Laboratory staff who measure out liquids with hand-held air-displacement pipettes need a clean tip for every sample. We need a disposable, unfiltered, graduated pipette tip for 100 to 1250 µL, supplied in racks of 96. The user presses the pipette into a tip standing in the rack, draws, delivers, and ejects the tip into a bin. Liquid must never reach the pipette, and its level must be visible.

The pipette's cone is 6.8 mm across at its end and widens by 0.07 mm per mm behind it. Cones in use vary by ±0.1 mm in diameter. A nominal cone should seat with its end about 9 mm inside the tip. The ejector sleeve surrounds the cone and has 4 mm of stroke after meeting a seated tip.

The rack's flat tray has 7.9 mm holes, 8 by 12 at 9 mm pitch, with 70 mm of depth below. Neighbouring tips must not touch.

Tips meet water, buffers, ethanol and dilute bleach, from 4 °C upwards, and may be steam sterilised in the rack. They are used once.

We need 20 million a year. The maker is a clean-room plastics moulder. No tip may need hand work, and nothing may be added after forming.

| Need | Target or limit |
|---|---|
| Air between a 1250 µL charge and the cone | 3 mm or more |
| Levels to check by eye | 100, 500 and 1000 µL, within 3% |
| Delivery with the pipette, ISO 8655 | within 8 µL at 1000 µL |
| Push to seat and seal | 50 N or less |
| Force on the ejector sleeve after a 50 N push | 21 N or less |
| Hardest push, taken by the tray | 80 N without crushing the tip |
| Reach down an 8 mm wide well | 50 mm or more |
| Mass | 0.9 g or less |
| Steam sterilising | 121 °C for 15 minutes |

**Design reasoning**

**Fitting 1250 µL through a 7.9 mm hole**

The rack fixes most of the outline. Something on the tip must be wider than 7.9 mm to rest on the tray, yet stay under the 9 mm pitch. Everything below it must pass the hole. I measure all heights from the rim, where the pipette enters.

The tip needs a wide collar above the tray and a narrower barrel below it. The 50 mm reach and the 70 mm of rack depth bound the length under the shoulder. If the whole tip is 84 mm long, a short 12 mm collar leaves 72 mm below the tray, which is too much. I put the shoulder at 23.5 mm, leaving 60.5 mm below.

The simplest reservoir is one straight cone from a 6.2 mm bore at the shoulder to a 0.8 mm orifice. It holds only about 700 µL in that length, and reaching 1000 µL would take some 87 mm below the tray. So I use two tapers: a gentle barrel, 6.2 mm in bore at the shoulder and 4.1 mm at 65.5 mm, then a steep end cone. Together they hold 995 µL. The other 255 µL rises 8 mm into the collar and stops 15.5 mm below the rim. A cone seated 9 mm deep leaves 6.5 mm of air.

This also settles the graduations. Printed lines would be a second operation on 20 million tips, so the shape itself must carry the marks. The shoulder reads 1000 µL and the start of the end cone reads 100 µL. Between them, at 42.5 mm, the outside steps from 6.3 to 6.1 mm for 500 µL. The bore below the marks holds 99, 500 and 995 µL.

**Gripping a cone that varies**

The pipette's taper has a half angle of 2°, far below the friction angle of about 11° at a friction of 0.2, so a pressed-on tip locks itself. The question is what touches the cone.

A smooth socket pressed 0.04 mm on the diameter would grip along about 8 mm: 2π × 7.4 MPa × 0.7 mm × 8 mm is about 260 N. Seating it takes 260 × (0.2 + 0.035) = 61 N, over the limit. I could ease the press, but a lightly pushed tip would then bear at one end only wherever the cone's angle differs a little.

Instead I stand four round beads on the socket's wall, at 2, 3, 4 and 5 mm, each 0.08 mm high and 0.37 mm wide. Their crests follow the cone's taper with 0.04 mm of press at the 9 mm seat. That is 0.56% of hoop strain, or 7.3 MPa at a modulus of 1300 MPa. Over the 4 mm band they stretch, with a 0.62 mm wall, the grip is 2π × 7.3 × 0.62 × 4, about 110 N. Seating then takes 110 × 0.235 = 26 N, and the cone has four seals in a row.

The plain wall runs 0.06 mm clear of the seated cone. If the tip is knocked sideways, the cone's end leans on that wall, 5.5 mm below the middle of the rings, and limits the swing. I carry this wall down to 13 mm because a cone 0.1 mm undersize sits 0.1 / 0.07 = 1.4 mm deeper, and an 80 N push adds another 1.2 mm. The cone's end is then at 11.6 mm, still inside the steadying wall.

A ledge under the cone would stop hard pushes from wedging the tip. But with a ledge at 9 mm, a cone 0.1 mm undersize would stop 0.06 mm short of touching the rings on the diameter, and would leak. With rings this stiff I have left the ledge out, so ejection effort follows the user's push.

**Standing on the tray**

The shoulder is 8.1 mm across and the barrel under it 7.2 mm. A 0.3 mm root radius widens the barrel to 7.8 mm at the shoulder, which centres the tip in the hole. The ring left to bear on the tray is only 2.5 mm². At 80 N that is 32 MPa, right at polypropylene's yield. Eight round ribs down the collar end flush with the shoulder and add 0.6 mm², which brings the pressure down to 26 MPa.

The ribs lean outwards by 0.5° towards the rim, so that they leave the mould. They measure 8.4 mm across at the shoulder and 8.8 mm at the top, 0.2 mm inside the pitch.

**Material and walls**

Polystyrene softens below 121 °C. Polycarbonate survives it, but at about 2300 MPa the same rings would take some 46 N to seat, which leaves little under the 50 N limit. Medical polypropylene bears the steam and the liquids, stretches without cracking and is clear enough to show the level. I tint it pale blue.

The barrel's wall is 0.4 to 0.5 mm. A 0.6 mm wall would add about 0.09 g and use up nearly all of the mass limit. The wall thins to 0.25 mm at the point, where a 1.3 mm end face leaves little for the last drop to cling to.

I take 2 s for a full draw. Through the 0.8 mm orifice that is 1.2 m/s, which costs about 0.8 kPa. A 0.4 mm orifice would cost sixteen times as much, and the liquid would still be rising after the plunger had stopped.

**Moulding it round a long core**

At 20 million a year, injection moulding in a 32-cavity tool at 8 s a shot takes about 1,400 hours. The barrel is some 60 mm of flow through 0.45 mm, so the resin must be a high-flow grade.

The cavity is drawn along the axis, so no seam runs down the tip. The outside therefore has to widen all the way from point to parting line, and the 500 µL step faces the point for the same reason. The parting line is 1 mm below the rim. Above it the outside narrows from 8.6 to 8.5 mm, in the stripper ring.

The core is long and slender, and if it bent the wall would be uneven. A pilot on its end passes through the orifice into the nose bush, so the steel is held at both ends. The rings are undercuts on the core. Stripping them off stretches the bore by about 2%, which warm polypropylene takes, and they keep the tip on the core as the mould opens. The stripper pushes on the flat rim, which later takes the ejector sleeve.

The gate is on the side, just below the parting line and between two ribs. Its scar stays off the rim and the bore, and may stand up to 0.09 mm proud before it passes the ribs' circle.

There are no bought parts and nothing is joined. Tips are moulded, stripped, inspected by camera, loaded point down into trays, and sterilised if ordered.

**Check against the brief**

- **Air under the cone:** met. It is 6.5 mm nominally, and 3.9 mm with the smallest cone pushed on at 80 N.
- **Levels:** met as drawn; the worst is 100 µL, 1.1% low. Moulded tips are to be weighed.
- **ISO 8655 delivery:** to be tested with pipettes.
- **Push to seat:** met by calculation at room temperature, at 26 N, or 37 N if friction is 0.3. At 4 °C the resin is stiffer, and the push there is still to be worked out from its cold modulus. The seal itself is to be leak-tested.
- **Ejection:** missed. The taper gives back 0.165 / 0.235 = 0.7 of the push. That is 18 N after a 26 N push, but 35 N after 50 N. This is the price of having no depth stop. Before the tip is released for tooling, the socket must get one, with much softer rings that still seal the smallest cone. The model doesn't have these changes yet: it still has the stiff rings and no depth stop. The sleeve's stroke is enough: after 50 N the tip comes free within about 1.1 mm of the 4 mm.
- **80 N on the tray:** to be tested. The mean of 26 MPa is under the yield of 32 MPa, but an off-centre push will load one side more. At 0.5 mm off centre that side reaches 26 × (1 + 2 × 0.5 / 4), about 32 MPa, so the shoulder must be made wider.
- **Neighbours in the rack:** to be tested. About 0.1 mm remains between ribs when two upright tips sit off centre in their holes, but a lean of little more than 0.1° each would close it at the top. Before release the ribs must lean outwards less, and the tilt that the holes allow must be worked out.
- **Rack depth and reach:** met, at 60.5 mm for both.
- **Mass:** met. About 870 mm³ at 0.905 g/cm³ is 0.8 g.
- **Steam and liquids:** met by the material, which melts at about 160 °C, against 121 °C in the steam. The fit after autoclaving is to be tested.

design.py (build123d, millimetres) builds the pieces and their assembly, and ends with product, the parts list, where each made piece names the folder of its shop programs. Its other words: order: each copy with the way it comes from, and how far; yearly: how many are made in a year; spec: the ratings, loads, sizes and flows of such a product.

FILE: design.py
"""Graduated pipette tip, 1250 µL: one moulding of blue medical polypropylene."""
from math import atan, cos, degrees, radians, tan

from build123d import *


# Outside
length = 84
rim_d = 8.5
parting_z, collar_d = 1, 8.6  # the mould's parting line; the gate lies below it, clear of the rim's face
# Shoulder and rib ends stand on the standard "tip hole 1000" of 7.9, and carry the mounting force
shoulder_z, shoulder_d, barrel_d = 23.5, 8.1, 7.2  # the 1000 µL mark
root_radius = 0.3  # under the shoulder; it centres the tip in the rack's hole
rib_count = 8
over_ribs, rib_radius, rib_draft = 8.4, 0.5, 0.5  # over_ribs is taken at the shoulder
mark_z, mark_d, mark_step = 42.5, 6.3, 0.1  # the 500 µL graduation, a step that faces the point
knee_z, knee_d = 65.5, 5.1  # start of the end cone; the 100 µL mark
point_d = 1.3

# Socket to the standard "tip 1000": the rings' crests lie on its taper, and only they grip the "tip cone 1000"
cone_d, socket_taper, socket_depth = 6.8, 0.07, 13
seat_depth, seat_press = 9, 0.04  # of the cone's end below the rim, and on the diameter
lead_d, lead_depth = 7.7, 1
ring_count, ring_z, ring_pitch = 4, 2, 1
ring_height, ring_radius = 0.08, 0.25

# Bore at the marks, sized to hold 1000, 500 and 100 µL below them
shoulder_bore, mark_bore, knee_bore = 6.2, 5.3, 4.1
orifice_d, orifice_land = 0.8, 0.3


def crest_r(z):
    return (cone_d + socket_taper * (seat_depth - z) - seat_press) / 2


def make_tip():
    ring_zs = [ring_z + i * ring_pitch for i in range(ring_count)]
    lean = radians(rib_draft)
    with BuildPart() as tip:
        # Rim, collar, barrel with its graduation, and end cone
        with BuildSketch(Plane.XZ) as outside:
            Polygon((0, 0), (rim_d / 2, 0), (collar_d / 2, parting_z), (shoulder_d / 2, shoulder_z),
                    (barrel_d / 2, shoulder_z), (mark_d / 2, mark_z), (mark_d / 2 - mark_step, mark_z),
                    (knee_d / 2, knee_z), (point_d / 2, length), (0, length), align=None)
            fillet(outside.vertices().sort_by_distance((barrel_d / 2, shoulder_z))[0], root_radius)
        revolve(axis=Axis.Z)

        # Round ribs, from the shoulder to the parting line
        with BuildSketch(Plane.XY.offset(shoulder_z)):
            with Locations((over_ribs / 2 - rib_radius, 0)):
                Circle(rib_radius)
        rib = extrude(amount=(shoulder_z - parting_z) / cos(lean), dir=(tan(lean), 0, -1), mode=Mode.PRIVATE)
        with PolarLocations(0, rib_count, start_angle=180 / rib_count):
            add(rib)

        # Lead-in, socket, reservoir and orifice, with the sealing rings left standing
        with BuildSketch(Plane.XZ):
            Polygon((0, 0), (lead_d / 2, 0), (crest_r(lead_depth) + ring_height, lead_depth),
                    (crest_r(socket_depth) + ring_height, socket_depth), (shoulder_bore / 2, shoulder_z),
                    (mark_bore / 2, mark_z), (knee_bore / 2, knee_z),
                    (orifice_d / 2, length - orifice_land), (orifice_d / 2, length), (0, length), align=None)
            with Locations([(crest_r(z) + ring_radius, z) for z in ring_zs]):
                Circle(ring_radius, mode=Mode.SUBTRACT)
        revolve(axis=Axis.Z, mode=Mode.SUBTRACT)
    return tip.part


tilt = atan((shoulder_d - knee_d) / 2 / (knee_z - shoulder_z))
rim_height = (shoulder_d / 2 + shoulder_z * tan(tilt)) * cos(tilt)
lying = Pos(0, 0, rim_height) * Rot(0, 90 + degrees(tilt), 0)


def on_tip(z, r=0):
    return list((lying * Pos(r, 0, z)).position)


if __name__ == "__main__":
    assembly = Compound(children=[
        lying * make_tip(),  # Tip-1
    ])

collar_side = on_tip(shoulder_z / 2, (collar_d + shoulder_d) / 4)
rim_face = on_tip(0, (rim_d + lead_d) / 4)
wedge = "hoop stretch and friction of the rings on the cone"
ring_newtons, friction = 110, 0.2  # the seated rings' whole grip; dry polypropylene on the cone
touch_depth = seat_depth - seat_press / socket_taper
on_newtons = round(ring_newtons * (friction + socket_taper / 2))
off_newtons = round(ring_newtons * (friction - socket_taper / 2))
grams = 0.8

product = {
    "name": "Graduated pipette tip, 1250 µL",
    "yearly": 20_000_000,
    "pieces": {"Tip": {"folder": "tip", "material": "PP medical", "finish": "clear #7dbcf5 plastic"}},
    "order": [{"put": ["Tip-1"]}],
    "spec": {
        "size": [length, collar_d, None],
        "grams": grams,
        "mates": [["Tip-1", "tip 1000"]],
        "wetted": ["Tip-1"],
        "meets": ["water", "ethanol", "bleach", "autoclave"],
        "range_c": [4, 121],
        # Liquid rises only into the lower collar; air fills the passage from there to the mouth
        "flows": [{"of": "water", "bar": 0.01, "in": on_tip(length - orifice_land), "out": on_tip(lead_depth), "bore": orifice_d}],
        "acts": [
            {"act": "tip on", "mate": "tip cone 1000", "from": 0, "to": seat_depth, "grip": "Tip-1", "at": collar_side,
             "by": [wedge], "curve": [[0, 0], [touch_depth, 0], [seat_depth, on_newtons]], "source": "worked"},
            {"act": "lift", "mate": "tip hole 1000", "from": 0, "to": 65, "grip": "Tip-1", "at": collar_side,
             "by": ["weight"], "curve": [[0, grams / 100], [65, grams / 100]], "source": "worked"},
            # The taper has no stop: a tip that was pressed on harder takes 0.7 of that push to eject
            {"act": "tip eject", "mate": "tip cone 1000", "from": seat_depth, "to": 0, "grip": "Tip-1", "at": rim_face,
             "by": [wedge], "curve": [[seat_depth, off_newtons], [touch_depth, 0], [0, 0]], "source": "worked"},
        ],
    },
}
